We run a small fleet of survey drones and repair them ourselves. We need a six-rotor drone that carries a strapped-on instrument box on short waypoint flights.

1. Volume: 100 craft a year.
2. Payload: 0.6 kg on top, held by 20 mm straps, on a flat area of at least 90 × 80 mm clear of fasteners.
3. Mass ready to fly, with battery and without payload: 2.4 kg.
4. Power: our existing packs, 14.8 V, 5,800 mAh, 49 × 156 × 36 mm, 575 g, with a 60 A connector. The craft may draw no more than 890 W.
5. Flight: at least 10 minutes of hover with payload. Full thrust should be twice the laden weight.
6. If one rotor stops, the craft must still come down level.
7. Size: at most 1.1 m across the turning propellers and 350 mm high.
8. It must take our plug-in autopilot module: 38.4 × 38.4 × 22 mm, an 80-way plug and four M2.5 threads underneath, and a micro-USB port in one side that stays usable.
9. It navigates by satellite position and compass with the motors at power. The pilot must be able to tell the nose by eye.
10. Outdoor use in dry weather, up to 40 °C.
11. Landing: 0.5 m/s with payload on firm, level ground. The battery and its support must clear 20 mm stones.
12. Repair: our crew must be able to change a motor or a broken arm with hand tools and no soldering.
13. Safety: the motors stay dead until someone enables them at the craft, and pulling one plug removes battery power.

---

**What the pack allows**

The pack sets most of this craft. Its connector carries 60 A, and 60 A × 14.8 V is 888 W. I allow 2.75 kg for the craft: 0.58 for the battery, 0.70 for motors and propellers, 0.41 for arms, 0.50 for plates, tray, mast and pads, 0.27 for electronics, and 0.29 for wire and screws. That is over the 2.4 kg asked, and I carry the higher figure through. With payload it is 3.35 kg, or 33 N, so each rotor holds 5.5 N in hover.

Propeller size settles the flight time. A 305 mm propeller needs about 50 W at the shaft for 5.5 N, so six motors at 85% efficiency draw about 24 A. Using 80% of the pack gives 5.8 × 0.8 / 24 h, or 11.6 minutes. A 254 mm propeller needs 1.2 times the power and falls to 9.7 minutes. I take 305 mm, with the rotors on a 330 mm radius. Neighbouring axes are then also 330 mm apart, which leaves 25 mm between discs, and the craft sweeps 965 mm.

**Each rotor axis**

The propeller sits straight on an outrunner motor of 530 rpm/V, which gives 0.018 N m per ampere.

- Laden hover needs 0.105 N m, against 0.16 N m lasting.
- The peak is 0.20 N m at 11 A, for 10.5 N of lift.
- On a low pack all six share 60 A, so each has 10 A and the total is about 57 N.

If a rotor stops, the opposite one is throttled down. These two turn opposite ways, so the other four stay balanced in torque. Each then lifts 8.2 N at 0.157 N m, only 2% inside the lasting rating, which is too little to count on with an estimated mass.

A gearbox would allow a smaller motor but adds a wearing part at each of six tips, so the drive is direct. Two 4 × 9 × 4 ball bearings sit 15 mm apart in a turned aluminium base. An E-clip and shim under the lower one take the thrust. The bell is turned aluminium with a mild steel yoke, 44 mm outside and 41 mm inside, and fourteen bonded magnets. The propeller's two screws go into the bell, so drive torque never passes through the shaft's press fit.

**Arms that ring above hover and climb speed**

Strength hardly matters here: 11 N at the tip gives about 6 MPa at the outer bolt holes. Vibration decides. The rotors turn at 67 Hz in empty hover, 74 Hz laden, and about 88 Hz in a brisk laden climb.

I compare two aluminium tubes with 1 mm walls, clamped 230 mm from the motor. An 18 mm square tube rings at about 106 Hz on a rigid hub, and a real hub pulls that down towards the climb. An 18 × 25 tube on edge has 7,200 mm⁴ against 3,300 and rings at about 155 Hz up and down; sideways it has 4,300 mm⁴, for about 120 Hz. I choose the deeper one. With the hub's give I estimate the whole frame's first mode at 97 Hz, still to be tested. Full throttle, at 103 Hz, reaches that. Every bell is balanced, which lessens the shake but leaves the resonance. This stays open until the shake is measured there on the first craft, before the others are built; if it is too strong, the lower plate must be thicker.

Moulded arms would need tooling that 100 craft don't justify. Box tube needs no more than sawing, drilling, a chamfer at the tip and anodising. The tip is sawn back at a slant, which opens the two motor screws from below. Pressed-in turned sleeves, tapped at both ends, stop the screws from crushing the tube, and each plate is screwed on separately.

**Two plates with different jobs**

The arms lie between two plates 25 mm apart. The lower is 1 mm aluminium, laser-cut. It stiffens the hub and cools the six speed controllers. The upper is 1.5 mm phenolic laminate, routed, because the radios and their aerials sit on it and metal would screen them.

The speed controllers could sit under the motors in the propeller wash, but that adds mass where it lowers the arm's frequency. I keep them between the plates. A 15 × 25 mm silicone pad, squeezed to 3.4 mm, takes each bridge's heat to the lower plate. One round power board in the middle feeds all six and supplies the avionics at 5.4 V.

**Payload, battery and ground**

The payload tray is 3 mm acetal, laser-cut, on four posts, with two rows of 9 mm slots for straps. Between its nuts lies a clear area of 103 × 99 mm.

The pack hangs under the hub on a laminate plate, whose screw heads are 27 mm above the ground. Three hollow foam pads, 75 mm high, carry the craft. Their 10 mm walls give about 0.7 MPa × 2,470 mm² / 75 mm, or 23 N/mm each. A laden landing at 0.5 m/s squeezes them by about 4 mm with some 92 N each, and nearer 97 N on the front two, which stand closer to the centre of mass. Walls of 8 mm would carry 89 N there and fold at about 90 N, with almost nothing in hand. At 10 mm I expect them to fold at 90 × (10/8)³, or 176 N. Tube legs would be tougher, but pass the shock on to the frame.

**Compass and autopilot**

Motor currents disturb a compass, so the satellite receiver and compass stand 181 mm above the deck on a 7 mm tube. The tube is slender so that it sways at about 33 Hz, half of hover speed. Screws across both ends fix its heading. The crew's enable switch is pressed through the antenna's lid.

The autopilot module plugs into a carrier board in a printed nylon case on foam, with a notch for the USB plug. I have assumed a 32 mm square for its four threads, and the pin order of its plug. Both must be confirmed before boards are ordered.

**Wiring, assembly and repair**

Battery leads are 12 AWG; feeds and motor leads are 18 AWG. The motor leads run inside the arms. A three-pole connector under each arm frees the motor, and three small bullet connectors at the root free the arm. They pass the grommets one at a time.

The controllers are soldered to the power board on the bench and laid into the lower plate as a set. Arms follow, then the deck, then the autopilot, radios and antenna on it, and last the tray, pads, battery and propellers.

A motor comes off with two screws and one connector. An arm takes longer: battery holder, tray, telemetry radio and its aerial come off, then 20 screws release the deck, its leads are unplugged and the tie that holds the signal leads to it is cut. The cable tie over the bullets is cut, the bullets part, and the arm's own screws come out from below.

**Check against the brief**

1. 100 a year: met. No piece that we make needs a mould.
2. Payload and strap area: met, 103 × 99 mm.
3. Mass of 2.4 kg: missed, at about 2.75 kg. The hover time holds at that mass: can you accept it?
4. Pack: met. Limit of 890 W: rests on the autopilot's setting, which has still to be made and tested. A limit of 60 A alone is 888 W at 14.8 V but 1,008 W at the 16.8 V of a full pack, where the 11 A limit on each motor would still allow about 920 W, by calculation. So the autopilot must hold the sum to 60 A and to 890 W, whichever comes first: on a full pack that is 890 / 16.8, or 53 A.
5. Hover: 11.6 minutes estimated, to be tested. Thrust of twice the laden weight: missed, at 1.7. Even 11 A on every motor would give only 1.9, and on a low pack it would overload the connector. Twice would take about 70 A: can you accept 1.7?
6. Rotor failure: lift is sufficient for a minute, at 4 × 10.5 N, or 42 N, against 33 N. Whether the motors bear a longer descent at 40 °C is to be tested. With four rotors, heading can't be steered independently of tilt, so a level descent is to be tested. The autopilot must be set to let heading go and hold tilt, which isn't done yet.
7. Size: met, 965 mm across and 301 mm high.
8. Autopilot: size and USB met; the screw pattern and the plug's pin order are to be confirmed.
9. Compass at power: to be tested. The nose arm is red and the others black; how far off that reads is to be tested.
10. Dry weather at 40 °C: to be tested, mainly the speed controllers. The motors are open and unsealed.
11. Landing: about 23 mm remains under the battery at full squeeze, by calculation. To be tested, as the load that folds the pads' walls is an estimate.
12. Repair without soldering: met, though an arm is slow.
13. Enable switch: fitted, and its logic is to be tested. Single plug: met. It hangs along the deck's edge midway between two arms, in reach from above and, in plan, 35 mm clear of both discs; under the rear left arm it would come within 5 mm of one. With rotors turning it is still a last resort, as a hand must come in over the turning propellers; what its leads do to the compass is to be tested.

The model that follows has neither the mass nor the thrust asked, and the autopilot module's screw pattern and pin order in it are assumed. Your answers on the first two and the module's drawing for the others hold up its release; the autopilot's two settings, for watts and for a stopped rotor, hold up only the first flight.

design.py (build123d, millimetres) builds the pieces and their assembly, and ends with product, the parts list, where each made piece names the folder of its shop programs. Its other words: bodies: what moves as one, the first standing still; joins: how the copies of a body hold; joints: a tree, each at 0 in the pose drawn; cables: drawn only; order: each copy with the way it comes from, and how far; show: about six seconds of the product at work; carries: the load of its use; yearly: how many are made in a year; spec: the ratings, loads, sizes and flows of such a product; drives: what moves each axis; tools: tool points with their payload; balances: it walks, flies, swims or balances. Part 1 of 3:

FILE: design.py
"""Six-rotor multicopter on box tubes, plus layout. The red arm is the nose (+y)."""

import math

from build123d import *


LOW = (Align.CENTER, Align.CENTER, Align.MIN)
HIGH = (Align.CENTER, Align.CENTER, Align.MAX)
M3, M3_FIT, M3_FREE = 3, 3.2, 3.4  # thread, close and free clearance holes
WASHER_T = 0.5
EDGE_BREAK = 0.3  # on the cut edges of the bottom plate and of the arms' tips

# Rotors, clockwise from the nose
ROTOR_R = 330
ARM_ANGLES = [90 - 60 * k for k in range(6)]
SPINS = [-1, 1] * 3  # +1 is anticlockwise from above
BLADE_ANGLES = [8, 102.5, 96, 5, 89, 91]
BELL_TURNS = [90, 90, 90, 0, 0, 0]  # which pair of the bell's holes the propeller is on
LEAD_ANGLES = [135, 135, -45, 135, 135, 135]  # where the leads leave each motor, from its arm

# Arms: stock tube 18 x 25 x 1, on edge; places along an arm count from the middle of the craft
TUBE, TUBE_R = 18, 0.5
TUBE_H, TUBE_WALL = 25, 1  # deep and thin: the frame's modes begin at about 97 Hz, over hover (67 Hz, 74 laden) and a laden climb at 1.4 g (88 Hz); only full throttle reaches them
ARM_ROOT, ARM_TIP = 30, 350  # the roots nearly meet, so that the plates pass shear from arm to arm over short spans
TIP_SLANT = 60  # the tube is sawn back under the motor, which lightens the tip and opens the motor's screws
INNER_BOLT, MIDDLE_BOLT = 37, 70  # the inner ones lie under the tray
LONG_BOLTS, FRONT_BOLTS, REAR_BOLTS = (INNER_BOLT, MIDDLE_BOLT, 140), (INNER_BOLT, 111), (INNER_BOLT, 100)
ARM_BOLTS = [LONG_BOLTS, FRONT_BOLTS, REAR_BOLTS, LONG_BOLTS, REAR_BOLTS, FRONT_BOLTS]
CLIP_HOLE = 9  # in the upper wall, for the end of the motor's shaft
SIDE_WAY, UNDER_WAY = 52, 190  # the phase leads enter and leave the tube here
GROMMET_HOLE, GROMMET_WALL, GROMMET_RIM, GROMMET_LIP = 10, 1.2, 1.2, 1.2
SLEEVE_D, SHOULDER_Z, SLEEVE_HOLE = 5.5, TUBE_H - TUBE_WALL, 5.6  # pressed in through the lower wall until its shoulder meets the upper one
NECK_HOLE, NECK_PLAY, SLEEVE_L = 4.2, 0.04, TUBE_H - 0.2  # its neck stands in the upper wall and keeps it square
KNURL_D, KNURL_L = SLEEVE_HOLE + 0.08, 2
SLEEVE_BORE, SLEEVE_THREAD = 2.5, 10.5  # tapped M3 from each end
BAND_W, BAND_T, NOSE_BAND, TAIL_BAND = 25, 0.2, 255, 215

# Plates: corners (x, y, radius) of the right half
PLATE_T, BOTTOM_T = 1.5, 1  # laminate above, under the aerials; aluminium below, for a stiff hub
PLATE_CORNERS = [(56, 145, 14), (117, 29, 25), (70, -151, 20)]
SPACER_AT = [(s * x, y) for x, y in [(72, 105), (104, -2), (70, -120)] for s in (1, -1)]
POST_FLATS, POST_THREAD, POST_CHAMFER = 5.5, 8, 0.3  # stock M3 hexagon standoffs
SIGNAL_WAY, POWER_WAY, DECK_HOLE = (22, -70), (74, 20), 14  # grommets in the top plate that pass the plugs
RELIEF_AT, RELIEF_TURN, TIE_W, TIE_T = (-74, -79), 213, 2.5, 1  # a tie takes the pull on the main leads
SADDLE, SADDLE_T = (-5, 10), 3  # a rubber strip under that tie keeps them off the plate and its edge: from, to
SIGNAL_TIE_R = 34  # a tie holds the six signal leads to the top plate, under the tray
VENT_R, VENT_L, VENT_W, VENT_ANGLES = 112, 30, 12, (240, 300)  # cooling slots in the bottom plate
NOSE_WINDOW = [(16, 100, 6), (66, 100, 5), (49, 136, 6), (16, 136, 6)]  # in the bottom plate, each side of the nose arm

# Landing pads: corners (behind the nose, to the side, radius) of one half
PAD_H = 75  # leaves 27 mm of stroke under the battery holder
PAD_CORNERS = [(13, 0, 32), (-42, 55, 18), (-76, 34, 10)]
PAD_AT = {1: 160, 3: 181, 5: 160}  # arm: its pad's nose
PAD_TOP_R, PAD_FOOT_R = 2, 3
PAD_RIB_AT, PAD_RIB_L, PAD_RIB_W = -15, 22, 16  # bears on the arm
PAD_SLOT_AT, PAD_SLOT_L, PAD_SLOT_W = -45, 20, 11  # lets a key through to the arm's screw
PAD_WALL, PAD_POCKET_R, PAD_POCKET_H = 10, 11, PAD_H - 10  # hollow from below

# Heights
ARM_Z = PAD_H + BOTTOM_T  # underside of the arms
ARM_MID, ARM_TOP = ARM_Z + TUBE_H / 2, ARM_Z + TUBE_H
DECK_Z = ARM_TOP + PLATE_T

# Motor, size 3808, 12 teeth and 14 poles; heights count from the underside of its base
MOTOR_Z = ARM_TOP  # it is screwed straight to the tube
MOTOR_D, MOTOR_PCD = 44, 25  # four M3 on the usual 25 mm circle
BASE_D, BASE_T, BASE_CHAMFER = 43, 5, 0.5
BASE_WINDOW, LEAD_SLOT, LEAD_SLOT_H = (8, 20, 3), 8, 2.8  # window: from, to, half a spoke
STEP_D, COLUMN_D, COLUMN_H, COLUMN_BORE = 14, 11.96, 19, 8
BEARING_BORE, BEARING_D, BEARING_W, RING_D = 4, 9, 4, 5.6  # 684 ZZ
SEAT_BORE, LEAD_IN = 9.03, 0.3  # the bearings are bonded in with retaining compound
STATOR_D, STATOR_BORE, STATOR_Z, STATOR_H, TEETH = 38, 12, 8, 8, 12
TOOTH_W, TOOTH_ROOT, TOOTH_TIP, SLOT_GAP = 2.8, 8.4, 17.7, 1.8
COIL = [(8.6, 4.2, 10.4), (17, 8.2, 12)]  # radius, width, height
YOKE_Z, YOKE_H = 7, 11.5
POLES, AIR_GAP, MAGNET_H, MAGNET_T, MAGNET_ARC = 14, 0.4, 9, 1.1, 21
YOKE_BORE = STATOR_D + 2 * (AIR_GAP + MAGNET_T)  # leaves a wall of 1.5, which carries the magnets' flux under 1.7 T
COMB_H, COMB_POCKET = 1.5, (17.5, 23, MAGNET_ARC + 0.5)  # the bell's teeth space the magnets; pocket: from, to, angle
RIM_Z = YOKE_Z + YOKE_H
SPIGOT_D, SPIGOT_BORE, SPIGOT_H = YOKE_BORE - 0.04, STATOR_D + 2 * AIR_GAP, 2
COMB_Z = RIM_Z - SPIGOT_H - COMB_H
CEILING_D, CEILING_Z = 24, 22
RIM_H, RIM_CHAMFER, CONE_Z, BOSS_D, BELL_TOP = 1.5, 0.8, 24.5, 22, 28
BELL_WINDOWS, BELL_WINDOW, WINDOW_R, WINDOW_BEVEL = 6, (12, 19.2, 2.7), 1.6, 0.5
SHAFT_BORE, SEAT_D, JOURNAL_D, PIN_D, SHAFT_END, SHAFT_TOP = 4, 4.03, 4, 3.96, -2.4, 36.5
SHIM_T, CLIP_T, GROOVE_D, GROOVE_W = 0.3, 0.6, 3.2, 0.65  # DIN 6799 clip; the shim is picked to leave 0.05 of end play

# Propeller 12 x 5: radius, leading edge, trailing edge, blade angle, thickness
PROP_D, HUB_D, HUB_T = 305, 22, 6
HUB_PCD = 12  # the three-hole hub that is sold: a 4 mm bore and two M3 holes 12 mm apart
BLADE = [(8, 7, -7, 0, 4.6), (19, 8.5, -8, 11, 3.8), (33, 10, -15, 21, 3), (49, 11, -20, 21, 2.5), (72, 12, -19.5, 16, 2.1),
         (100, 12, -15, 11.5, 1.7), (126, 11, -10, 9, 1.3), (142, 10, -7.5, 8, 1.1), (149, 7.5, -6.5, 7.5, 0.9), (PROP_D / 2, 2, -6, 7.5, 0.6)]
FOIL = [(0.7, 0.33, -0.14), (0.35, 0.5, -0.42), (0.1, 0.36, -0.36)]  # along the chord: upper and lower side, in thicknesses
CAMBER = 0.04
CAP_D, CAP_T, CAP_BORE, CAP_SINK, CAP_CHAMFER = 25, 3, 4.1, 6.72, 0.5

# Tray
TRAY_T, TRAY_POST_H, STUD_L = 3, 20, 6.5
TRAY_Z = DECK_Z + TRAY_POST_H
TRAY_CORNERS = [(-83, 61.5), (-92.5, 43), (-80.5, 1), (-93, -15), (-74, -29), (-69, -38), (62, -38), (76, -26), (85, 1), (97, 43), (88, 61.5)]
TRAY_WINDOW, TRAY_MIDDLE = [(-81, 37), (-73, 54), (-67.5, 54), (-67.5, 17), (-75, 17)], 2.5
TRAY_END_SLOT = [(-55.5, -32), (-46.5, -32), (-46.5, 3), (-49.5, 3), (-55.5, -4)]
SLOT_W, SLOT_PITCH, SLOT_COUNT, SLOT_MIDDLE = 9, 20, 5, 8
SLOT_ROWS = [(36, 38), (-14.5, 35)]  # middle, length
TRAY_POST_AT = [(-52, 46), (58, 48), (-66.5, -24), (66, -18)]

# Mast and satellite antenna
MAST_R = 85  # over the rear right arm
MAST_D, MAST_WALL, MAST_L = 7, 1, 180  # slender on purpose: it sways at about 33 Hz, half of hover speed, and so keeps the rotors' shake from the compass
MAST_TIE_Z, MAST_TIE_TURN = (65, 115), 228  # over the deck
FOOT_D, FOOT_T, FOOT_BOSS, FOOT_H, FOOT_BORE = 44, 2.5, 14, 16, MAST_D + 0.1
FOOT_BOLT_R, FOOT_BOLT_ANGLES = 17.5, (55, 125, 235, 305)  # four bolts of its own through the deck, two each side of the arm
FOOT_WINDOW, FOOT_WINDOW_AT = 7, (REAR_BOLTS[-1] - MAST_R, 0)  # leaves the head of the arm's bolt free
FOOT_SCREW_Z, SOCKET_SCREW_Z = 8, -8  # a screw into the back of the mast at each end fixes the compass's heading
FOOT_SCREW_TURN = -90 - ARM_ANGLES[2]
PUCK_D, PUCK_H, PUCK_SPLIT, PUCK_WALL, PUCK_EDGE = 79, 17, 6, 1.5, 4
PUCK_Z = DECK_Z + MAST_L + 1
PUCK_SCREW_R, PUCK_SCREW_Z, PUCK_BOSS_Z, LID_BOSS = 33, 15.2, 12, 7.6
PUCK_NOTCH = 3.5  # each screw's pocket runs out through the rim
BUTTON_AT, BUTTON_D, BUTTON_HOLE = (0, -17.5), 8, 9  # the safety switch
SWITCH, SWITCH_H = 7, 3.5
ARROW, ARROW_DEPTH = [(0, 31), (-6, 17), (0, 20), (6, 17)], 0.6  # under the antenna; it points to the nose
SOCKET_D, SOCKET_L, PRINT_PLAY = 13, 14, 0.3
BOSS, PILOT, TAPPING_FREE, TAPPING_HEAD = 6, 1.7, 2.5, 4.8  # for 2.2 mm tapping screws
BOARD_T = 1.6
GNSS_D, GNSS_Z, GNSS_HOLE_R, GNSS_PLUG, GNSS_WAY = 58, 7.5, 24, (-6, -17), (14, 7)  # the opening passes a JST GH plug
PATCH, PATCH_T = 25, 4

# Flight controller; heights count from the underside of its case
FOAM_T = 3
CASE_AT, CASE_L, CASE_W, CASE_R, CASE_H, CASE_WALL = (-3, -110.5), 114, 51, 5, 13.6, 1.6
CASE_Z = DECK_Z + FOAM_T
CARRIER_L, CARRIER_W, CARRIER_R, CARRIER_Z, LEDGE = 110, 47, 3, 4, 1.5
CASE_SPLIT = CARRIER_Z + BOARD_T
CASE_FOAM, DRIVER_HOLE = (100, 44), 6.5  # foam, both plates and the tail pad are open under the case's screws
CUBE, CUBE_H, CUBE_R = 38.4, 22, 2
COLLAR, COLLAR_H, COLLAR_R = (46, 48), 5, 3
DF17, DF17_TONGUE = (5, 24, 6), (3, 21, 2)  # Hirose DF17, 80 ways at 0.5 mm, 8 mm mated
USB, USB_Z = (7.5, 5, 2.5), 8  # micro-USB in the module's rear wall
USB_WAY = (12, 10)  # the collar is notched for a micro-USB B plug, whose grip is 10.6 x 8.5 at most
CUBE_HOLES = 32  # the square of the Cube's four M2.5, an estimate: confirm it on the module's drawing
CUBE_SCREW_AT = [(x * CUBE_HOLES / 2, y * CUBE_HOLES / 2) for x in (-1, 1) for y in (-1, 1)]
END_SCREW_AT, HEAD_SEAT = [(43, -18), (43, 18)], 2.3
M25, M25_FREE, M25_HEAD = 2.5, 2.8, 5.4
PORT, SMALL_PORT, POWER_PORT = (8.3, 10, 9.6), (4.5, 9.9, 8), (6.8, 16, 9.6)  # JST PUD 2 x 4, JST PH 4, CLIK-Mate 6
PORT_COLUMNS, SMALL_COLUMN, POWER_COLUMN = (-49, -38.5), -29, 30
PORT_ROWS, POWER_ROWS = [11.1 * (k - 1.5) for k in range(4)], (-10.5, 10.5)
PITCH, HEADER_PIN, CONTACT_GAP, HEADER_X, HEADER_WAYS, SERVO_PLUG_L = 2.54, 0.64, 0.6, 50.5, 8, 14  # 0.1 inch servo header
HEADER_LEGS = [HEADER_X - PITCH - 1.5 - row * PITCH for row in range(3)]  # from the lowest row up
HOOD_X, HOOD_H = 38.5, 1.2  # the cover rises over the header's legs

# Radios and buzzer
RADIO, RADIO_AT, RADIO_TURN = (30, 86, 10), (-6, -4), -7
RADIO_PAD = (20, 50, 3)  # hook-and-loop: the radio clears the inner arm bolts, and lifts off them
AERIAL_AT, AERIAL_TURN, AERIAL_Z = (-44, -41), -35, DECK_Z + 8
COUPLER_D, COUPLER_L, KNUCKLE_D, KNUCKLE_L, STUB_D, STUB_L = 13, 26, 7, 26, 10, 19
SMA, SMA_PITCH, SMA_L = 6.35, 0.706, 5  # SMA coupling, 1/4-36
RECEIVER_AT, RECEIVER_H = (34, -147), 11
RECEIVER_CORNERS = [(0, 0), (27, 0), (27, 15), (21, 15), (21, 8), (0, 8)]
BUZZER_D, BUZZER_H, BUZZER_AT = 24, 8, (-40, -150)
LABEL_D, LABEL_L, THIN_LEAD = 3.8, 30, 2.4
LABEL_AT = [((34, -44.5, DECK_Z + 6), 209), ((62, -79.5, DECK_Z + 18), 253)]  # middle, direction

# Power electronics between the plates
PDB_D, PDB_LIFT, PDB_TURN = 56, 3, 240
PDB_HOLE_R, PDB_HOLE_ANGLES = 23.5, (30, 150, 270)
PDB_TOP = ARM_Z + PDB_LIFT + BOARD_T
PDB_OUT_R, PDB_IN, POLE_GAP = 22, (-14.5, 3.6), 4.6  # solder eyes
MAIN_EYE, PHASE_EYE = 3.2, 1.5
FEED_EYE = PHASE_EYE
PDB_LEAD_AT, PDB_PLUG_H, SPACER_D = (-4, 15.5), 6, 6
ESC_CORNERS = [(-22, 12), (-6, 21.5), (22, 21.5)]  # one half; it narrows like the bay between two arms
ESC_END, ESC_HALF = ESC_CORNERS[-1]
ESC_R, ESC_TURN, ESC_FOAM, ESC_FOAM_X = 66, -30, (10, 20), -9
GAP_PAD, GAP_PAD_X, GAP_PAD_PLAY = (15, 25), 8.5, 0.5  # under the bridge, through a window in the sleeve: the bottom plate is the heat sink
CAN_AT, CAN_D, CAN_H = (15.6, 16.3), 8, 6.9  # a bulk capacitor each side of the bridge
SHRINK_T, SHRINK_PAST, SHRINK_MOUTH = 0.4, 4.5, (8, 16)  # the sleeve runs past each end of the board and closes on the leads; half its width there
ESC_Z = ARM_Z + FOAM_T + SHRINK_T
ESC_TOP = BOARD_T + CAN_H + 0.2 + SHRINK_T  # of the sleeve, over the board's underside
ESC_PAD_X, PHASE_GAP = 19, 7.6
ESC_TIE_X = 13  # one tie holds the speed controller, its capacitors and its three bullets down
MR30, MR30_AT, MR30_PITCH = (12, 13, 5.4), 255, 3.5  # each half of a motor's connector
BULLET_D, BULLET_PIN, BULLET_L, BULLET_X, BULLET_PITCH = 3.2, 2, (6, 8), 7, 3.4  # sleeved 2 mm bullets: the plugs pass grommets and sleeves one by one
XT60, XT60_AT, XT60_TURN, XT60_PITCH = (16, 15.6, 8), (-88, -145), 105, 7.2  # along the deck's edge, midway between two arms and clear of both discs
XH, XH_AT, XH_PITCH = (8, 15, 5.8), (-54, -80), 2.5  # JST XH 5-way, for the balance lead

# Battery and its holder
BATTERY, BATTERY_AT = (49, 156, 36), (-6, 25)
HOLDER_POST_H, HOLDER_POST_X, HOLDER_POST_Y, MAT, MAT_T = 45, 42, (-42, 90), (44, 148), 1
HOLDER_Z = PAD_H - HOLDER_POST_H  # its upper face
BATTERY_Z = HOLDER_Z + MAT_T
HOLDER_CORNERS = [(49, 107, 8), (49, 82, 8), (41, 70, 10), (41, -24, 10), (49, -34, 8), (49, -57, 8)]
HOLDER_WINDOW, HOLDER_WINDOW_Y = (34, 44), (-2, 50)
STRAP_W, STRAP_T, STRAP_Y, STRAP_SLOT = 20, 1.2, (-14, 50), 4

# Wire: 12 AWG, 18 AWG for feeds and phases, a twisted pair of 26 AWG, and eight cores in a sleeve
MAIN_WIRE, PHASE_WIRE, SIGNAL_WIRE, GNSS_WIRE = 4.4, 2.3, 1.5, 3.2
FEED_WIRE, SIGNAL_PITCH = PHASE_WIRE, SIGNAL_WIRE + 0.1


def polar(radius, angle):
    return radius * math.cos(math.radians(angle)), radius * math.sin(math.radians(angle))


def turned_to(angle, x, y):
    """A point of the frame that is turned by angle about the middle of the craft."""
    return polar(math.hypot(x, y), angle + math.degrees(math.atan2(y, x)))


def both_sides(corners):
    return corners + [(-x, y, r) for x, y, r in reversed(corners)]


def rounded(corners):
    """An outline through corners (x, y, radius)."""
    with BuildSketch() as outline:
        turning = sum(a[0] * b[1] - a[1] * b[0] for a, b in zip(corners, corners[1:] + corners[:1]))
        Polygon(*[c[:2] for c in (corners if turning > 0 else corners[::-1])], align=None)
        for x, y, radius in corners:
            fillet(outline.vertices().sort_by_distance((x, y, 0))[0], radius)
    return outline.sketch


def window(inner, outer, spoke, count):
    """One of count openings between two circles and parallel-sided spokes, about +x."""
    with BuildSketch() as opening:
        Circle(outer)
        Circle(inner, mode=Mode.SUBTRACT)
        for side in (1, -1):
            with Locations(Rot(0, 0, side * 180 / count) * Pos(0, side * (outer - spoke))):
                Rectangle(4 * outer, 2 * outer, mode=Mode.SUBTRACT)
        fillet(opening.vertices(), WINDOW_R)
    return opening.sketch


def section(points):
    """Half of a turned piece, from its corners (radius, z)."""
    with BuildSketch(Plane.XZ) as half:
        Polygon(*points, align=None)
    return half.sketch


BAY_ANGLES = [angle + ESC_TURN for angle in ARM_ANGLES]
ARM_BOLT_AT = [polar(r, angle) for angle, bolts in zip(ARM_ANGLES, ARM_BOLTS) for r in bolts]
INNER_BOLT_AT = [polar(INNER_BOLT, angle) for angle in ARM_ANGLES]
OUTER_BOLT_AT = [place for place in ARM_BOLT_AT if place not in INNER_BOLT_AT]
MAST_AT = polar(MAST_R, ARM_ANGLES[2])
FOOT_HOLE_AT = [polar(FOOT_BOLT_R, angle) for angle in FOOT_BOLT_ANGLES]
FOOT_BOLT_AT = [turned_to(ARM_ANGLES[2], MAST_R + x, y) for x, y in FOOT_HOLE_AT]
PDB_HOLE_AT = [polar(PDB_HOLE_R, PDB_TURN + angle) for angle in PDB_HOLE_ANGLES]
PDB_IN_AT = [(PDB_IN[0], s * PDB_IN[1]) for s in (-1, 1)]
PDB_OUT_AT = [turned_to(angle - PDB_TURN, PDB_OUT_R, s * POLE_GAP) for angle in BAY_ANGLES for s in (1, -1)]
ESC_IN_AT, ESC_OUT_AT = [(-ESC_PAD_X, s * POLE_GAP) for s in (1, -1)], [(ESC_PAD_X, j * PHASE_GAP) for j in (1, 0, -1)]
TIE_HOLE_AT = [tuple(Vector(RELIEF_AT) + Vector(polar(MAIN_WIRE + TIE_T / 2, RELIEF_TURN + s * 90)))[:2] for s in (1, -1)]
TIE_HOLE_AT += [turned_to(angle, ESC_R + ESC_TIE_X, s * (ESC_HALF + SHRINK_T + TIE_T / 2)) for angle in BAY_ANGLES for s in (1, -1)]
SIGNAL_TIE_HOLE_AT = [turned_to(BAY_ANGLES[2], SIGNAL_TIE_R, s * (3 * SIGNAL_PITCH + TIE_T / 2)) for s in (1, -1)]
HOLDER_POST_AT = [(s * HOLDER_POST_X, y) for s in (-1, 1) for y in HOLDER_POST_Y]
DRIVER_HOLE_AT = [(CASE_AT[0] + x, CASE_AT[1] + y) for x, y in CUBE_SCREW_AT + END_SCREW_AT]
PAD_DRIVER_AT = [(-y - PAD_AT[3], x) for x, y in DRIVER_HOLE_AT if y < CASE_AT[1]]  # the rear three, as the tail pad sees them
GNSS_HOLE_AT = [polar(GNSS_HOLE_R, 90 + 120 * k) for k in range(3)]
STRAP_SLOT_AT = [(BATTERY_AT[0] + s * (BATTERY[0] + STRAP_SLOT) / 2, y) for y in STRAP_Y for s in (-1, 1)]


# ---- Frame

def make_top_plate():
    with BuildPart() as plate:
        extrude(rounded(both_sides(PLATE_CORNERS)), PLATE_T)
        with Locations(*ARM_BOLT_AT, *SPACER_AT, *TRAY_POST_AT, *FOOT_BOLT_AT, *SIGNAL_TIE_HOLE_AT):
            Hole(M3_FIT / 2)
        with Locations(SIGNAL_WAY, POWER_WAY):
            Hole(DECK_HOLE / 2)
        with Locations(*DRIVER_HOLE_AT):
            Hole(DRIVER_HOLE / 2)
    return plate.part


def make_bottom_plate():
    with BuildPart() as plate:
        extrude(rounded(both_sides(PLATE_CORNERS)), BOTTOM_T)
        with Locations(*ARM_BOLT_AT, *SPACER_AT, *PDB_HOLE_AT, *HOLDER_POST_AT, *TIE_HOLE_AT):
            Hole(M3_FIT / 2)
        with Locations(*DRIVER_HOLE_AT):
            Hole(DRIVER_HOLE / 2)
        with BuildSketch():
            with Locations(*[Rot(0, 0, angle) * Pos(VENT_R, 0) for angle in VENT_ANGLES]):
                SlotOverall(VENT_L, VENT_W, rotation=90)
            for s in (1, -1):
                add(rounded([(s * x, y, r) for x, y, r in NOSE_WINDOW]))
        extrude(amount=BOTTOM_T, mode=Mode.SUBTRACT)
    return plate.part


def arm_holes(bolts):
    """Each hole of an arm: where it starts, its direction, diameter and depth."""
    half, up, down = TUBE_H / 2, (0, 0, 1), (0, 0, -1)
    above = [(ROTOR_R, CLIP_HOLE), *[(ROTOR_R + s * MOTOR_PCD / 2, M3_FIT) for s in (1, -1)], *[(x, NECK_HOLE) for x in bolts]]
    below = [(UNDER_WAY, GROMMET_HOLE), *[(x, SLEEVE_HOLE) for x in bolts]]
    return [*[((x, 0, half), down, d, half) for x, d in above], *[((x, 0, -half), up, d, half) for x, d in below], ((SIDE_WAY, -TUBE / 2, 0), (0, 1, 0), GROMMET_HOLE, TUBE / 2)]


def arm(bolts):
    with BuildPart() as tube:
        with BuildSketch(Plane.YZ.offset(ARM_ROOT)):
            RectangleRounded(TUBE, TUBE_H, TUBE_R)
            Rectangle(TUBE - 2 * TUBE_WALL, TUBE_H - 2 * TUBE_WALL, mode=Mode.SUBTRACT)
        extrude(amount=ARM_TIP - ARM_ROOT + 1)
        across, down = polar(1, -TIP_SLANT)
        split(bisect_by=Plane((ARM_TIP, 0, TUBE_H / 2), z_dir=(across, 0, down)), keep=Keep.BOTTOM)
        for start, way, diameter, depth in arm_holes(bolts):
            with Locations(Plane(start, z_dir=way)):
                Cylinder(diameter / 2, depth, align=LOW, mode=Mode.SUBTRACT)
    return tube.part


def make_long_arm():
    return arm(LONG_BOLTS)


def make_front_arm():
    return arm(FRONT_BOLTS)


def make_rear_arm():
    return arm(REAR_BOLTS)


def ring(outside, bore, length):
    with BuildPart() as part:
        Cylinder(outside / 2, length, align=LOW)
        Hole(bore / 2)
    return part.part


NECK_D = NECK_HOLE - NECK_PLAY
SLEEVE_OUTSIDE = [(NECK_D / 2 - LEAD_IN, SLEEVE_L), (NECK_D / 2, SLEEVE_L - LEAD_IN), (NECK_D / 2, SHOULDER_Z), (SLEEVE_D / 2, SHOULDER_Z), (SLEEVE_D / 2, KNURL_L + 0.5),
                  (KNURL_D / 2, KNURL_L), (KNURL_D / 2, 0)]


def make_sleeve():
    """Tapped M3 at both ends: each plate is screwed to the arm on its own, and neither screw can crush the tube."""
    end = [(M3 / 2, 0), (M3 / 2, SLEEVE_THREAD), (SLEEVE_BORE / 2, SLEEVE_THREAD)]
    with BuildPart() as sleeve:
        revolve(section(SLEEVE_OUTSIDE + end + [(r, SLEEVE_L - z) for r, z in end[::-1]]), Axis.Z)
    return sleeve.part


def standoff(length, stud=0):
    """Tapped M3 at both ends, or with a stud on top."""
    with BuildPart() as post:
        with BuildSketch():
            RegularPolygon(POST_FLATS / 2, 6, major_radius=False)
        extrude(amount=length)
        Cylinder(M3 / 2, POST_THREAD, align=LOW, mode=Mode.SUBTRACT)
        with Locations((0, 0, length)):
            if stud:
                Cylinder(M3 / 2, stud, align=LOW)
            else:
                Cylinder(M3 / 2, POST_THREAD, align=HIGH, mode=Mode.SUBTRACT)
        if stud:
            chamfer(post.edges().sort_by(Axis.Z)[-1], POST_CHAMFER)
    return post.part


def make_tray():
    with BuildPart() as tray:
        with BuildSketch():
            add(rounded([(x, y, 1.5) for x, y in TRAY_CORNERS]))
            for y, length in SLOT_ROWS:
                with Locations((SLOT_MIDDLE, y)), GridLocations(SLOT_PITCH, 0, SLOT_COUNT, 1):
                    RectangleRounded(SLOT_W, length, 0.8, mode=Mode.SUBTRACT)
            for corners in (TRAY_END_SLOT, TRAY_WINDOW, [(2 * TRAY_MIDDLE - x, y) for x, y in TRAY_WINDOW]):
                add(rounded([(x, y, 0.8) for x, y in corners]), mode=Mode.SUBTRACT)
            with Locations(*TRAY_POST_AT):
                Circle(M3_FREE / 2, mode=Mode.SUBTRACT)
        extrude(amount=TRAY_T)
    return tray.part


def pad_outline():
    return rounded(PAD_CORNERS + [(x, -y, r) for x, y, r in PAD_CORNERS[:0:-1]])


def pad_pocket():
    with BuildSketch() as pocket:
        Polygon(*[c[:2] for c in PAD_CORNERS], *[(x, -y) for x, y, _ in PAD_CORNERS[:0:-1]], align=None)
        offset(amount=-PAD_WALL, kind=Kind.INTERSECTION)
        fillet(pocket.vertices().sort_by(Axis.X)[-1], PAD_CORNERS[0][2] - PAD_WALL)
        fillet(pocket.vertices().sort_by(Axis.X)[:4], PAD_POCKET_R)
    return pocket.sketch


def make_landing_pad():
    """Closed-cell EVA, 150 kg/m3, modulus 0.7 MPa: about 23 N/mm a pad, until its walls fold at about 176 N. All three are cut alike."""
    with BuildPart() as pad:
        extrude(pad_outline(), PAD_H)
        fillet(pad.edges().group_by(Axis.Z)[-1], PAD_TOP_R)
        fillet(pad.edges().group_by(Axis.Z)[0], PAD_FOOT_R)
        with BuildSketch(Plane.XY.offset(PAD_H)):
            with Locations((PAD_RIB_AT, 0)):
                SlotOverall(PAD_RIB_L, PAD_RIB_W)
        extrude(amount=BOTTOM_T)
        with BuildSketch(Plane.XY.offset(PAD_H)):
            with Locations((PAD_SLOT_AT, 0)):
                SlotOverall(PAD_SLOT_L, PAD_SLOT_W)
            with Locations(*PAD_DRIVER_AT):
                Circle(DRIVER_HOLE / 2)
        extrude(amount=-PAD_H, mode=Mode.SUBTRACT)
        extrude(pad_pocket(), PAD_POCKET_H, mode=Mode.SUBTRACT)
    return pad.part


def make_battery_holder():
    with BuildPart() as plate:
        with BuildSketch():
            add(rounded(both_sides(HOLDER_CORNERS)))
            with Locations(*STRAP_SLOT_AT):
                SlotCenterToCenter(STRAP_W, STRAP_SLOT, rotation=90, mode=Mode.SUBTRACT)
            with Locations(*[(BATTERY_AT[0], y) for y in HOLDER_WINDOW_Y]):
                RectangleRounded(*HOLDER_WINDOW, 6, mode=Mode.SUBTRACT)
        extrude(amount=PLATE_T)
        with Locations(*HOLDER_POST_AT):
            Hole(M3_FIT / 2)
    return plate.part


def slab(length, width, height, radius):
    with BuildPart() as part:
        with BuildSketch():
            RectangleRounded(length, width, radius)
        extrude(amount=height)
    return part.part


def make_battery_mat():
    return slab(*MAT, MAT_T, 4)


def make_esc_foam():
    return slab(*ESC_FOAM, FOAM_T, 2)


def make_thermal_pad():
    """As fitted: the speed controller's tie squeezes it by 15%. It insulates, too."""
    return slab(*GAP_PAD, ESC_Z - ARM_Z, 0.5)


def make_controller_foam():
    with BuildPart() as foam:
        add(slab(*CASE_FOAM, FOAM_T, 2))
        with BuildSketch():
            for x, y in CUBE_SCREW_AT + END_SCREW_AT:
                with Locations((x, math.copysign(CASE_FOAM[1] / 2, y))):
                    SlotCenterToCenter(CASE_FOAM[1] - 2 * abs(y), DRIVER_HOLE, rotation=90)
        extrude(amount=FOAM_T, mode=Mode.SUBTRACT)
    return foam.part


def make_grommet(diameter, wall):
    bore, hole, lip = diameter / 2 - GROMMET_WALL, diameter / 2, diameter / 2 + GROMMET_RIM
    with BuildPart() as grommet:
        revolve(section([(bore, -GROMMET_LIP), (lip, -GROMMET_LIP), (lip, 0), (hole, 0), (hole, wall), (lip, wall), (lip, wall + GROMMET_LIP), (bore, wall + GROMMET_LIP)]), Axis.Z)
        ends = grommet.edges().filter_by(GeomType.CIRCLE).group_by(Axis.Z)
        fillet(ends[0] + ends[-1], 0.6)
    return grommet.part


def wrap(width, height, radius, thickness, length):
    """A closed band round a rectangle, along x."""
    with BuildPart() as band:
        with BuildSketch(Plane.YZ):
            RectangleRounded(width + 2 * thickness, height + 2 * thickness, radius + thickness)
            RectangleRounded(width, height, radius, mode=Mode.SUBTRACT)
        extrude(amount=length / 2, both=True)
    return band.part


def make_arm_band():
    return wrap(TUBE, TUBE_H, TUBE_R, BAND_T, BAND_W)


def make_battery_strap():
    return wrap(BATTERY[0], BATTERY[2] + MAT_T + PLATE_T, 0.1, STRAP_T, STRAP_W)


def make_lead_tie():
    return wrap(2 * MAIN_WIRE, MAIN_WIRE + SADDLE_T + BOTTOM_T, 0.1, TIE_T, TIE_W)


def make_signal_tie():
    return wrap(6 * SIGNAL_PITCH, SIGNAL_WIRE + PLATE_T, 0.1, TIE_T, TIE_W)


def make_esc_tie():
    """Under the bottom plate, and over the sleeve and the bullets that lie on it."""
    side, low = ESC_HALF + SHRINK_T, PAD_H - ESC_Z
    half = [(side, low), (side, ESC_TOP), (BULLET_PITCH + 0.2, ESC_TOP + BULLET_D)]
    with BuildPart() as tie:
        with BuildSketch(Plane.YZ):
            inside = Polygon(*half, *[(-y, z) for y, z in half[::-1]], align=None)
            offset(amount=TIE_T)
            add(inside, mode=Mode.SUBTRACT)
        extrude(amount=TIE_W / 2, both=True)
    return tie.part


def make_mast_tie():
    """Round the mast and the lead beside it."""
    mast, wire = MAST_D / 2, GNSS_WIRE / 2
    slant = math.degrees(math.acos((mast - wire) / (mast + wire)))
    with BuildPart() as tie:
        for grow, mode in ((TIE_T, Mode.ADD), (0, Mode.SUBTRACT)):
            (ax, ay), (bx, by) = polar(mast + grow, slant), polar(wire + grow, slant)
            bx += mast + wire
            with BuildSketch():
                with BuildLine():
                    ThreePointArc((ax, ay), (-mast - grow, 0), (ax, -ay))
                    Line((ax, -ay), (bx, -by))
                    ThreePointArc((bx, -by), (mast + 2 * wire + grow, 0), (bx, by))
                    Line((bx, by), (ax, ay))
                make_face()
            extrude(amount=TIE_W, mode=mode)
    return tie.part


# ---- Motor

BASE_OUTSIDE = [(BASE_D / 2 - BASE_CHAMFER, 0), (BASE_D / 2, BASE_CHAMFER), (BASE_D / 2, BASE_T - BASE_CHAMFER), (BASE_D / 2 - BASE_CHAMFER, BASE_T), (STEP_D / 2, BASE_T),
                (STEP_D / 2, STATOR_Z), (COLUMN_D / 2, STATOR_Z), (COLUMN_D / 2, COLUMN_H - LEAD_IN), (COLUMN_D / 2 - LEAD_IN, COLUMN_H)]
BEARING_SEAT = [(SEAT_BORE / 2 + LEAD_IN, 0), (SEAT_BORE / 2, LEAD_IN), (SEAT_BORE / 2, BEARING_W), (COLUMN_BORE / 2, BEARING_W)]


def lead_slot():
    """The notch that takes a motor's leads from a window out under the rim."""
    with BuildSketch() as slot:
        with Locations((BASE_D / 2 - 1, 0)):
            SlotOverall(2 * LEAD_SLOT, LEAD_SLOT)
    return slot.sketch


def make_motor_base():
    with BuildPart() as base:
        revolve(section(BASE_OUTSIDE + [(r, COLUMN_H - z) for r, z in BEARING_SEAT] + BEARING_SEAT[::-1]), Axis.Z)
        with BuildSketch():
            with PolarLocations(0, 4):
                add(window(*BASE_WINDOW, 4))
        extrude(amount=BASE_T, mode=Mode.SUBTRACT)
        extrude(lead_slot(), LEAD_SLOT_H, mode=Mode.SUBTRACT)
        with PolarLocations(MOTOR_PCD / 2, 4, 45):
            Hole(M3 / 2)
    return base.part


def make_stator_core():
    with BuildPart() as core:
        with BuildSketch(Plane.XY.offset(STATOR_Z)):
            Circle(STATOR_D / 2)
            Circle(TOOTH_TIP, mode=Mode.SUBTRACT)
            with PolarLocations(TOOTH_TIP, TEETH, 180 / TEETH):
                Rectangle(4, SLOT_GAP, mode=Mode.SUBTRACT)
            with PolarLocations((TOOTH_ROOT + TOOTH_TIP) / 2, TEETH):
                Rectangle(TOOTH_TIP - TOOTH_ROOT + 1, TOOTH_W)
            Circle(TOOTH_ROOT)
            Circle(STATOR_BORE / 2, mode=Mode.SUBTRACT)
        extrude(amount=STATOR_H)
    return core.part


def make_winding():
    middle = STATOR_Z + STATOR_H / 2
    with BuildPart() as coil:
        for radius, width, height in COIL:
            with BuildSketch(Plane.YZ.offset(radius)), Locations((0, middle)):
                RectangleRounded(width, height, 0.35 * width)
        loft()
        with Locations((TOOTH_ROOT, 0, middle)):
            Box(STATOR_D, TOOTH_W, STATOR_H, mode=Mode.SUBTRACT)
    with BuildPart() as winding:
        with PolarLocations(0, TEETH):
            add(coil.part)
        with Locations((0, 0, STATOR_Z - 1.4)):  # the turns that run from coil to coil
            Torus(COIL[0][0] + 1.2, 0.7)
    return winding.part


def make_yoke():
    with BuildPart() as yoke:
        with BuildSketch(Plane.XY.offset(YOKE_Z)):
            Circle(MOTOR_D / 2)
            Circle(YOKE_BORE / 2, mode=Mode.SUBTRACT)
        extrude(amount=YOKE_H)
        chamfer(yoke.edges().filter_by(GeomType.CIRCLE).group_by(Axis.Z)[-1].sort_by(SortBy.RADIUS)[0], LEAD_IN)
    return yoke.part


def make_magnet():
    inner, outer, top = STATOR_D / 2 + AIR_GAP, SPIGOT_D / 2, RIM_Z - SPIGOT_H
    with BuildPart() as magnet:
        revolve(section([(inner, top - MAGNET_H), (outer, top - MAGNET_H), (outer, top), (inner, top)]), Axis.Z, MAGNET_ARC)
    return magnet.part


BELL_INSIDE = [(SPIGOT_BORE / 2, COMB_Z), (SPIGOT_BORE / 2, RIM_Z), (CEILING_D / 2, CEILING_Z)]
BELL_SPIGOT = [(SPIGOT_D / 2 - LEAD_IN, COMB_Z), (SPIGOT_D / 2, COMB_Z + LEAD_IN), (SPIGOT_D / 2, RIM_Z), (MOTOR_D / 2, RIM_Z)]
BELL_CROWN = [(MOTOR_D / 2, RIM_Z + RIM_H), (MOTOR_D / 2 - RIM_CHAMFER, RIM_Z + RIM_H + RIM_CHAMFER), (BOSS_D / 2, CONE_Z), (BOSS_D / 2, BELL_TOP - LEAD_IN), (BOSS_D / 2 - LEAD_IN, BELL_TOP)]


def magnet_pocket():
    """The gap between two teeth of the bell, about +x."""
    inner, outer, angle = COMB_POCKET
    with BuildSketch() as pocket:
        Polygon(polar(inner, -angle / 2), polar(outer, -angle / 2), polar(outer, angle / 2), polar(inner, angle / 2), align=None)
        fillet(pocket.vertices(), WINDOW_R)
    return pocket.sketch


def make_bell():
    bore = [(SHAFT_BORE / 2, BELL_TOP), (SHAFT_BORE / 2, CEILING_Z + LEAD_IN), (SHAFT_BORE / 2 + LEAD_IN, CEILING_Z)]
    with BuildPart() as bell:
        revolve(section(BELL_SPIGOT + BELL_CROWN + bore + BELL_INSIDE[::-1]), Axis.Z)
        with BuildSketch():
            with PolarLocations(0, BELL_WINDOWS, 180 / BELL_WINDOWS):
                add(window(*BELL_WINDOW, BELL_WINDOWS))
        extrude(amount=BELL_TOP, mode=Mode.SUBTRACT)
        crown = bell.faces().filter_by(GeomType.CONE).filter_by_position(Axis.Z, RIM_Z + RIM_H, CONE_Z).sort_by(SortBy.AREA)[-1]
        chamfer([edge for wire in crown.inner_wires() for edge in wire.edges()], WINDOW_BEVEL)
        with BuildSketch(Plane.XY.offset(COMB_Z)):
            with PolarLocations(0, POLES):
                add(magnet_pocket())
        extrude(amount=COMB_H, mode=Mode.SUBTRACT)
        with Locations((0, 0, BELL_TOP)), PolarLocations(HUB_PCD / 2, 4):
            Hole(M3 / 2)
    return bell.part


def make_shaft():
    """Journal with clip groove, collar, press seat for the bell, and the pin that centres the propeller."""
    with BuildPart() as shaft:
        for diameter, low, high in [(JOURNAL_D, SHAFT_END, COLUMN_H), (RING_D, COLUMN_H, CEILING_Z), (SEAT_D, CEILING_Z, BELL_TOP - 0.5), (PIN_D, BELL_TOP - 0.5, SHAFT_TOP)]:
            with Locations((0, 0, low)):
                Cylinder(diameter / 2, high - low, align=LOW)
        ends = shaft.edges().filter_by(GeomType.CIRCLE).sort_by(Axis.Z)
        chamfer([ends[0], ends[-1]], LEAD_IN)
        with BuildSketch(Plane.XY.offset(-SHIM_T)):
            Circle(RING_D / 2)
            Circle(GROOVE_D / 2, mode=Mode.SUBTRACT)
        extrude(amount=-GROOVE_W, mode=Mode.SUBTRACT)
    return shaft.part


def make_outer_ring():
    with BuildPart() as outer:
        add(ring(BEARING_D, 7.4, BEARING_W))
        with Locations((0, 0, 0.3)):  # balls, cage and shields
            add(ring(BEARING_D - 1, RING_D + 0.2, BEARING_W - 0.6))
    return outer.part


def make_clip():
    with BuildPart() as clip:
        with BuildSketch():
            Circle(3.5)
            Circle(GROOVE_D / 2, mode=Mode.SUBTRACT)
            Polygon((0, -1.35), (4, -1.9), (4, 1.9), (0, 1.35), align=None, mode=Mode.SUBTRACT)
        extrude(amount=CLIP_T)
    return clip.part


def foil(radius, lead, trail, angle, thickness):
    """A blade's section at a radius; it moves toward +y."""
    chord, slope = lead - trail, math.tan(math.radians(angle))
    arch = CAMBER * chord * (angle > 0)

    def point(along, rise):
        y = lead - along * chord
        return radius, y, HUB_T / 2 + y * slope + 4 * arch * along * (1 - along) + rise * thickness

    upper = [point(1, 0.08), *[point(a, top) for a, top, _ in FOIL]]
    lower = [*[point(a, under) for a, _, under in FOIL[::-1]], point(1, -0.08)]
    with BuildLine() as outline:
        Spline(*upper, point(0, 0), *lower)
        Line(lower[-1], upper[0])
    return Face(outline.wire())


def make_propeller_ccw():
    with BuildPart() as blade:
        loft([foil(*row) for row in BLADE])
    with BuildPart() as propeller:
        Cylinder(HUB_D / 2, HUB_T, align=LOW)
        with PolarLocations(0, 2):
            add(blade.part)
        Hole(SHAFT_BORE / 2)
        with PolarLocations(HUB_PCD / 2, 2):
            Hole(M3_FIT / 2)
    return propeller.part


def make_propeller_cw():
    with BuildPart() as propeller:
        add(make_propeller_ccw())
        mirror(about=Plane.XZ, mode=Mode.REPLACE)
    return propeller.part


def make_propeller_cap():
    """Its two screws stand beside the axis: they key the propeller to the bell, whichever way it turns."""
    with BuildPart() as cap:
        Cylinder(CAP_D / 2, CAP_T, align=LOW)
        chamfer(cap.edges().group_by(Axis.Z)[-1], CAP_CHAMFER)
        Hole(CAP_BORE / 2)
        with Locations((0, 0, CAP_T)), PolarLocations(HUB_PCD / 2, 2):
            CounterSinkHole(M3_FIT / 2, CAP_SINK / 2, counter_sink_angle=90)
    return cap.part


# ---- Mast and satellite antenna

FOOT_OUTSIDE = [(FOOT_D / 2, 0), (FOOT_D / 2, FOOT_T - 0.5), (FOOT_D / 2 - 0.5, FOOT_T), (FOOT_BOSS / 2 + 1, FOOT_T), (FOOT_BOSS / 2, FOOT_T + 1), (FOOT_BOSS / 2, FOOT_H - 1), (FOOT_BOSS / 2 - 1, FOOT_H)]
FOOT_INSIDE = [(FOOT_BORE / 2 + LEAD_IN, FOOT_H), (FOOT_BORE / 2, FOOT_H - LEAD_IN), (FOOT_BORE / 2, 0)]
MAST_HOLES = [(FOOT_SCREW_Z, M3_FIT), (PUCK_Z - DECK_Z + SOCKET_SCREW_Z, PILOT)]  # height, diameter


def make_mast_foot():
    with BuildPart() as foot:
        revolve(section(FOOT_OUTSIDE + FOOT_INSIDE), Axis.Z)
        with Locations(*FOOT_HOLE_AT):
            Hole(M3_FIT / 2)
        with Locations(FOOT_WINDOW_AT):
            Hole(FOOT_WINDOW / 2)
        with Locations(Plane((0, 0, FOOT_SCREW_Z), z_dir=(*polar(1, FOOT_SCREW_TURN), 0))):
            Cylinder(M3 / 2, FOOT_BOSS, align=LOW, mode=Mode.SUBTRACT)
    return foot.part


def make_mast():
    with BuildPart() as mast:
        add(ring(MAST_D, MAST_D - 2 * MAST_WALL, MAST_L))
        for z, diameter in MAST_HOLES:
            with Locations(Plane.XZ.shift_origin((0, 0, z))):
                Cylinder(diameter / 2, MAST_D, align=LOW, mode=Mode.SUBTRACT)
    return mast.part


def dish(diameter, low, high, radius, end):
    """A disc with its lower (end 0) or upper (end -1) edge rounded."""
    with BuildPart() as disc:
        with Locations((0, 0, low)):
            Cylinder(diameter / 2, high - low, align=LOW)
        fillet(disc.edges().group_by(Axis.Z)[end], radius)
    return disc.part


def make_antenna_base():
    lip = PUCK_D - 2 * (PUCK_WALL + PRINT_PLAY)
    with BuildPart() as base:
        add(dish(PUCK_D, 0, PUCK_SPLIT, PUCK_EDGE, 0))
        with Locations((0, 0, PUCK_SPLIT)):
            Cylinder(lip / 2, 2, align=LOW)
        add(dish(lip - 2.4, PUCK_WALL, PUCK_H, PUCK_EDGE - PUCK_WALL, 0), mode=Mode.SUBTRACT)
        Cylinder(SOCKET_D / 2, SOCKET_L, align=HIGH)
        fillet(base.edges().filter_by(GeomType.CIRCLE).filter_by_position(Axis.Z, -0.1, 0.1).sort_by(SortBy.RADIUS)[0], 2)
        with Locations((0, 0, -1)):
            Cylinder((MAST_D + PRINT_PLAY) / 2, SOCKET_L, align=HIGH, mode=Mode.SUBTRACT)
        chamfer(base.edges().group_by(Axis.Z)[0], 0.5)
        for places, top in ((GNSS_HOLE_AT, GNSS_Z), ([(-PUCK_SCREW_R, 0), (PUCK_SCREW_R, 0)], PUCK_BOSS_Z)):
            with Locations(*[(x, y, top) for x, y in places]):
                Cylinder(BOSS / 2, top - 1, align=HIGH)
                Hole(PILOT / 2, top - 1.5)
        with BuildSketch(), Locations(GNSS_PLUG):
            RectangleRounded(*GNSS_WAY, 1.5)
        extrude(amount=PUCK_WALL, mode=Mode.SUBTRACT)
        with Locations(Plane.XZ.shift_origin((0, 0, SOCKET_SCREW_Z))):
            Cylinder(TAPPING_FREE / 2, SOCKET_D, align=LOW, mode=Mode.SUBTRACT)
        with BuildSketch():
            Polygon(*ARROW, align=None)
        extrude(amount=ARROW_DEPTH, mode=Mode.SUBTRACT)
    return base.part

def make_antenna_lid():
    with BuildPart() as lid:
        add(dish(PUCK_D, PUCK_SPLIT, PUCK_H, PUCK_EDGE, -1))
        add(dish(PUCK_D - 2 * PUCK_WALL, 0, PUCK_H - PUCK_WALL, PUCK_EDGE - PUCK_WALL, -1), mode=Mode.SUBTRACT)
        with Locations((0, 0, PUCK_BOSS_Z)), PolarLocations(PUCK_SCREW_R, 2):
            Cylinder(LID_BOSS / 2, PUCK_H - PUCK_BOSS_Z - 1, align=LOW)
            Box(PUCK_D / 2 - PUCK_SCREW_R - 1.2, LID_BOSS, PUCK_H - PUCK_BOSS_Z - PUCK_WALL + 0.1, align=(Align.MIN, Align.CENTER, Align.MIN))
        with Locations((0, 0, PUCK_H)), PolarLocations(PUCK_SCREW_R, 2):
            CounterBoreHole(TAPPING_FREE / 2, TAPPING_HEAD / 2, PUCK_H - PUCK_SCREW_Z)
            Box(PUCK_D / 2 - PUCK_SCREW_R, PUCK_NOTCH, PUCK_H - PUCK_SCREW_Z, align=(Align.MIN, Align.CENTER, Align.MAX), mode=Mode.SUBTRACT)
        with Locations(BUTTON_AT):
            Hole(BUTTON_HOLE / 2)
    return lid.part


def make_safety_button():
    """The cap of the lit push switch; it ends flush with the lid."""
    with BuildPart() as button:
        add(dish(BUTTON_D, SWITCH_H + 1, PUCK_H - GNSS_Z - BOARD_T, 0.6, -1))
        with Locations((0, 0, SWITCH_H)):
            Cylinder(SWITCH / 4, 1, align=LOW)
    return button.part


def make_gnss_board():
    with BuildPart() as board:
        Cylinder(GNSS_D / 2, BOARD_T, align=LOW)
        with Locations(*GNSS_HOLE_AT):
            Hole(TAPPING_FREE / 2)
    return board.part


# ---- Flight controller

def make_controller_base():
    with BuildPart() as base:
        add(slab(CASE_L, CASE_W, CASE_SPLIT, CASE_R))
        chamfer(base.edges().group_by(Axis.Z)[0], 0.8)
        with Locations((0, 0, CARRIER_Z)):
            add(slab(CASE_L - 2 * CASE_WALL, CASE_W - 2 * CASE_WALL, CASE_H, CASE_R - CASE_WALL), mode=Mode.SUBTRACT)
        with Locations((0, 0, CASE_WALL)):
            add(slab(CARRIER_L - 2 * LEDGE, CARRIER_W - 2 * LEDGE, CASE_H, CARRIER_R), mode=Mode.SUBTRACT)
        with Locations((0, 0, CARRIER_Z)):
            with Locations(*CUBE_SCREW_AT, *END_SCREW_AT):
                Cylinder(4.5, CARRIER_Z - 1, align=HIGH)
            with Locations((sum(PORT_COLUMNS) / 2, 0), (POWER_COLUMN, 0)):  # ribs under the sockets
                Box(1.6, CARRIER_W, CARRIER_Z - 1, align=HIGH)
        with Locations(Plane.XY.reverse()):
            for places, free, head in ((CUBE_SCREW_AT, M25_FREE, M25_HEAD), (END_SCREW_AT, TAPPING_FREE, TAPPING_HEAD)):
                with Locations(*[(x, -y) for x, y in places]):
                    CounterBoreHole(free / 2, head / 2, HEAD_SEAT)
    return base.part


def make_controller_cover():
    ceiling, notch = CASE_H - CASE_WALL, HEADER_WAYS * PITCH + 0.6
    with BuildPart() as cover:
        with Locations((0, 0, CASE_SPLIT)):
            add(slab(CASE_L, CASE_W, CASE_H - CASE_SPLIT, CASE_R))
        chamfer(cover.edges().group_by(Axis.Z)[-1], 0.8)
        add(slab(CASE_L - 2 * CASE_WALL, CASE_W - 2 * CASE_WALL, ceiling, CASE_R - CASE_WALL), mode=Mode.SUBTRACT)
        with Locations((HOOD_X, 0, CASE_H)):
            Box(HEADER_X - HOOD_X, notch + 2 * CASE_WALL, HOOD_H, align=(Align.MIN, Align.CENTER, Align.MIN))
        chamfer(cover.edges().group_by(Axis.Z)[-1], 0.6)
        with Locations((0, 0, CASE_H)):
            add(slab(*COLLAR, COLLAR_H, COLLAR_R))
        chamfer(cover.edges().group_by(Axis.Z)[-1], 1.2)
        with Locations((0, 0, CASE_H)):
            add(slab(CUBE + 2 * PRINT_PLAY, CUBE + 2 * PRINT_PLAY, COLLAR_H, CUBE_R), mode=Mode.SUBTRACT)
        chamfer(cover.faces().sort_by(Axis.Z)[-1].inner_wires()[0].edges(), 0.5)
        with BuildSketch(Plane.XZ), Locations((0, CASE_H + USB_Z)):
            Rectangle(*USB_WAY)
        extrude(amount=CASE_W / 2, mode=Mode.SUBTRACT)
        with Locations((HOOD_X + CASE_WALL, 0, ceiling)):
            Box(HEADER_X - HOOD_X, notch, HOOD_H, align=(Align.MIN, Align.CENTER, Align.MIN), mode=Mode.SUBTRACT)
        with Locations((0, 0, CASE_SPLIT)):
            with Locations(*CUBE_SCREW_AT, *END_SCREW_AT):
                Cylinder(BOSS / 2, ceiling - CASE_SPLIT, align=LOW)
            with Locations(*END_SCREW_AT):
                Cylinder(PILOT / 2, ceiling - CASE_SPLIT + 0.6, align=LOW, mode=Mode.SUBTRACT)
        with BuildSketch(Plane.XY.offset(CASE_SPLIT)):
            with Locations(*CUBE_SCREW_AT):
                Circle(M25_FREE / 2)
            Rectangle(DF17[0] + 2, DF17[1] + 2)
            for (width, length, _), columns, rows in ((PORT, PORT_COLUMNS, PORT_ROWS), (SMALL_PORT, [SMALL_COLUMN], PORT_ROWS), (POWER_PORT, [POWER_COLUMN], POWER_ROWS)):
                with Locations(*[(x, 0) for x in columns]):
                    Rectangle(width + 0.6, rows[-1] - rows[0] + length + 0.6)
            with Locations((CASE_L / 2, 0)):
                Rectangle(2 * (CASE_L / 2 - HEADER_X + PITCH) + 0.6, notch)
        extrude(amount=CASE_H, mode=Mode.SUBTRACT)
    return cover.part


def make_carrier_board():
    with BuildPart() as board:
        add(slab(CARRIER_L, CARRIER_W, BOARD_T, CARRIER_R))
        with Locations(*CUBE_SCREW_AT):
            Hole(M25_FREE / 2)
        with Locations(*END_SCREW_AT):
            Hole(TAPPING_FREE / 2)
    return board.part


def make_autopilot():
    plug = CASE_H - CASE_SPLIT - DF17[2]
    with BuildPart() as cube:
        add(slab(CUBE, CUBE, CUBE_H, CUBE_R))
        chamfer(cube.edges().group_by(Axis.Z)[-1], 1.2)
        with Locations((0, 0, CUBE_H)):
            Box(0.8, CUBE, 0.8, mode=Mode.SUBTRACT)
        Box(*DF17[:2], plug, align=HIGH)
        with Locations((0, 0, -plug)):
            Box(*DF17_TONGUE, align=HIGH)
        with Locations((0, -CUBE / 2, USB_Z)):
            Box(*USB, align=(Align.CENTER, Align.MIN, Align.CENTER), mode=Mode.SUBTRACT)
        with Locations(*CUBE_SCREW_AT):
            Cylinder(M25 / 2, 7, align=LOW, mode=Mode.SUBTRACT)
    return cube.part


def make_module_socket():
    with BuildPart() as socket:
        Box(*DF17, align=LOW)
        with Locations((0, 0, DF17[2])):
            Box(*DF17_TONGUE, align=HIGH, mode=Mode.SUBTRACT)
    return socket.part


def make_socket(width, length, height):
    with BuildPart() as socket:
        add(slab(width, length, height, 0.5))
        with Locations((0, 0, height)):
            Box(width - 2, length - 2, 2, align=HIGH, mode=Mode.SUBTRACT)
            Box(width - 3, length - 3, 2.5, align=HIGH)
    return socket.part


def make_servo_header():
    with BuildPart() as header:
        Box(PITCH, HEADER_WAYS * PITCH, 3 * PITCH, align=(Align.MAX, Align.CENTER, Align.MIN))
        with BuildSketch(Plane.YZ), Locations((0, 1.5 * PITCH)), GridLocations(PITCH, PITCH, HEADER_WAYS, 3):
            Rectangle(HEADER_PIN, HEADER_PIN)
        extrude(amount=6)
        for row, leg in enumerate(HEADER_LEGS):
            back, top = leg - HEADER_X - HEADER_PIN / 2, (row + 0.5) * PITCH + HEADER_PIN / 2
            with Locations((back, 0, top)), GridLocations(0, PITCH, 1, HEADER_WAYS):
                Box(-back, HEADER_PIN, HEADER_PIN, align=(Align.MIN, Align.CENTER, Align.MAX))
                Box(HEADER_PIN, HEADER_PIN, top, align=(Align.MIN, Align.CENTER, Align.MAX))
    return header.part


def make_servo_plug():
    with BuildPart() as plug:
        Box(SERVO_PLUG_L, PITCH - 0.14, 3 * PITCH - 0.2, align=(Align.MIN, Align.CENTER, Align.CENTER))
        with BuildSketch(Plane.YZ), GridLocations(0, PITCH, 1, 3):
            Rectangle(CONTACT_GAP, CONTACT_GAP)
        extrude(amount=7, mode=Mode.SUBTRACT)
    return plug.part


# ---- Radios

def cushion(length, width, height, radius):
    """A board or a pack of cells in its shrink sleeve."""
    with BuildPart() as pack:
        Box(length, width, height, align=LOW)
        fillet(pack.edges(), radius)
    return pack.part


def make_receiver():
    with BuildPart() as receiver:
        extrude(rounded([(x, y, 6 if (x, y) == RECEIVER_CORNERS[1] else 1.5) for x, y in RECEIVER_CORNERS]), RECEIVER_H)
        fillet(receiver.edges().group_by(Axis.Z)[-1], 1)
    return receiver.part


def barrel(diameter, length, radius):
    """A round coaxial part with an SMA socket in its lower end."""
    with BuildPart() as part:
        Cylinder(diameter / 2, length, align=LOW)
        fillet(part.edges().group_by(Axis.Z)[-1], radius)
        chamfer(part.edges().group_by(Axis.Z)[0], 0.8)
        Cylinder(SMA / 2, SMA_L + 1, align=LOW, mode=Mode.SUBTRACT)
    return part.part


def make_aerial_nut():
    with BuildPart() as nut:
        with BuildSketch():
            RegularPolygon(6, 6, major_radius=False)
        extrude(amount=7)
        Cylinder(SMA / 2, SMA_L, align=HIGH)
    return nut.part


def make_aerial_stem():
    with BuildPart() as stem:
        with Locations((0, 0, 7)):
            Cylinder(KNUCKLE_D / 2, KNUCKLE_L - 7, align=LOW)
        with Locations((0, 0, KNUCKLE_L)):
            Cylinder(SMA / 2, SMA_L, align=LOW)
    return stem.part


def make_aerial_clip():
    height = AERIAL_Z - DECK_Z
    with BuildPart() as clip:
        with BuildSketch(Plane.YZ):
            with Locations((0, height)):
                Circle(KNUCKLE_D / 2 + 1)
            Rectangle(14, 1.5, align=(Align.CENTER, Align.MIN))
            Rectangle(4, height, align=(Align.CENTER, Align.MIN))
            with Locations((0, height)):
                Circle(KNUCKLE_D / 2, mode=Mode.SUBTRACT)
                Rectangle(KNUCKLE_D - 1, KNUCKLE_D, align=(Align.CENTER, Align.MIN), mode=Mode.SUBTRACT)
        extrude(amount=5, both=True)
    return clip.part


def make_buzzer():
    with BuildPart() as buzzer:
        add(dish(BUZZER_D, 0, BUZZER_H, 1, -1))
        with Locations((0, 0, BUZZER_H)):
            Hole(1.2, 3)
    return buzzer.part


# ---- Power

def make_power_board():
    with BuildPart() as board:
        Cylinder(PDB_D / 2, BOARD_T, align=LOW)
        with Locations(*[polar(PDB_HOLE_R, angle) for angle in PDB_HOLE_ANGLES]):
            Hole(M3_FIT / 2)
        with Locations(*PDB_IN_AT):
            Hole(MAIN_EYE / 2)
        with Locations(*PDB_OUT_AT):
            Hole(FEED_EYE / 2)
    return board.part


def esc_outline(half):
    return half + [(x, -y) for x, y in half[::-1]]


def make_speed_controller():
    with BuildPart() as board:
        extrude(rounded([(x, y, 1) for x, y in esc_outline(ESC_CORNERS)]), BOARD_T)
        with Locations(*ESC_IN_AT):
            Hole(FEED_EYE / 2)
        with Locations(*ESC_OUT_AT):
            Hole(PHASE_EYE / 2)
    return board.part


def shrunk(plan, profile):
    """A body with that outline (x, y) from above and that outline (x, z) from the side."""
    with BuildPart() as body:
        with BuildSketch(Plane.XZ):
            Polygon(*profile, align=None)
        extrude(amount=ESC_END + SHRINK_PAST, both=True)
        with BuildSketch():
            Polygon(*esc_outline(plan)[::-1], align=None)
        extrude(amount=2 * ESC_TOP, both=True, mode=Mode.INTERSECT)
    return body.part
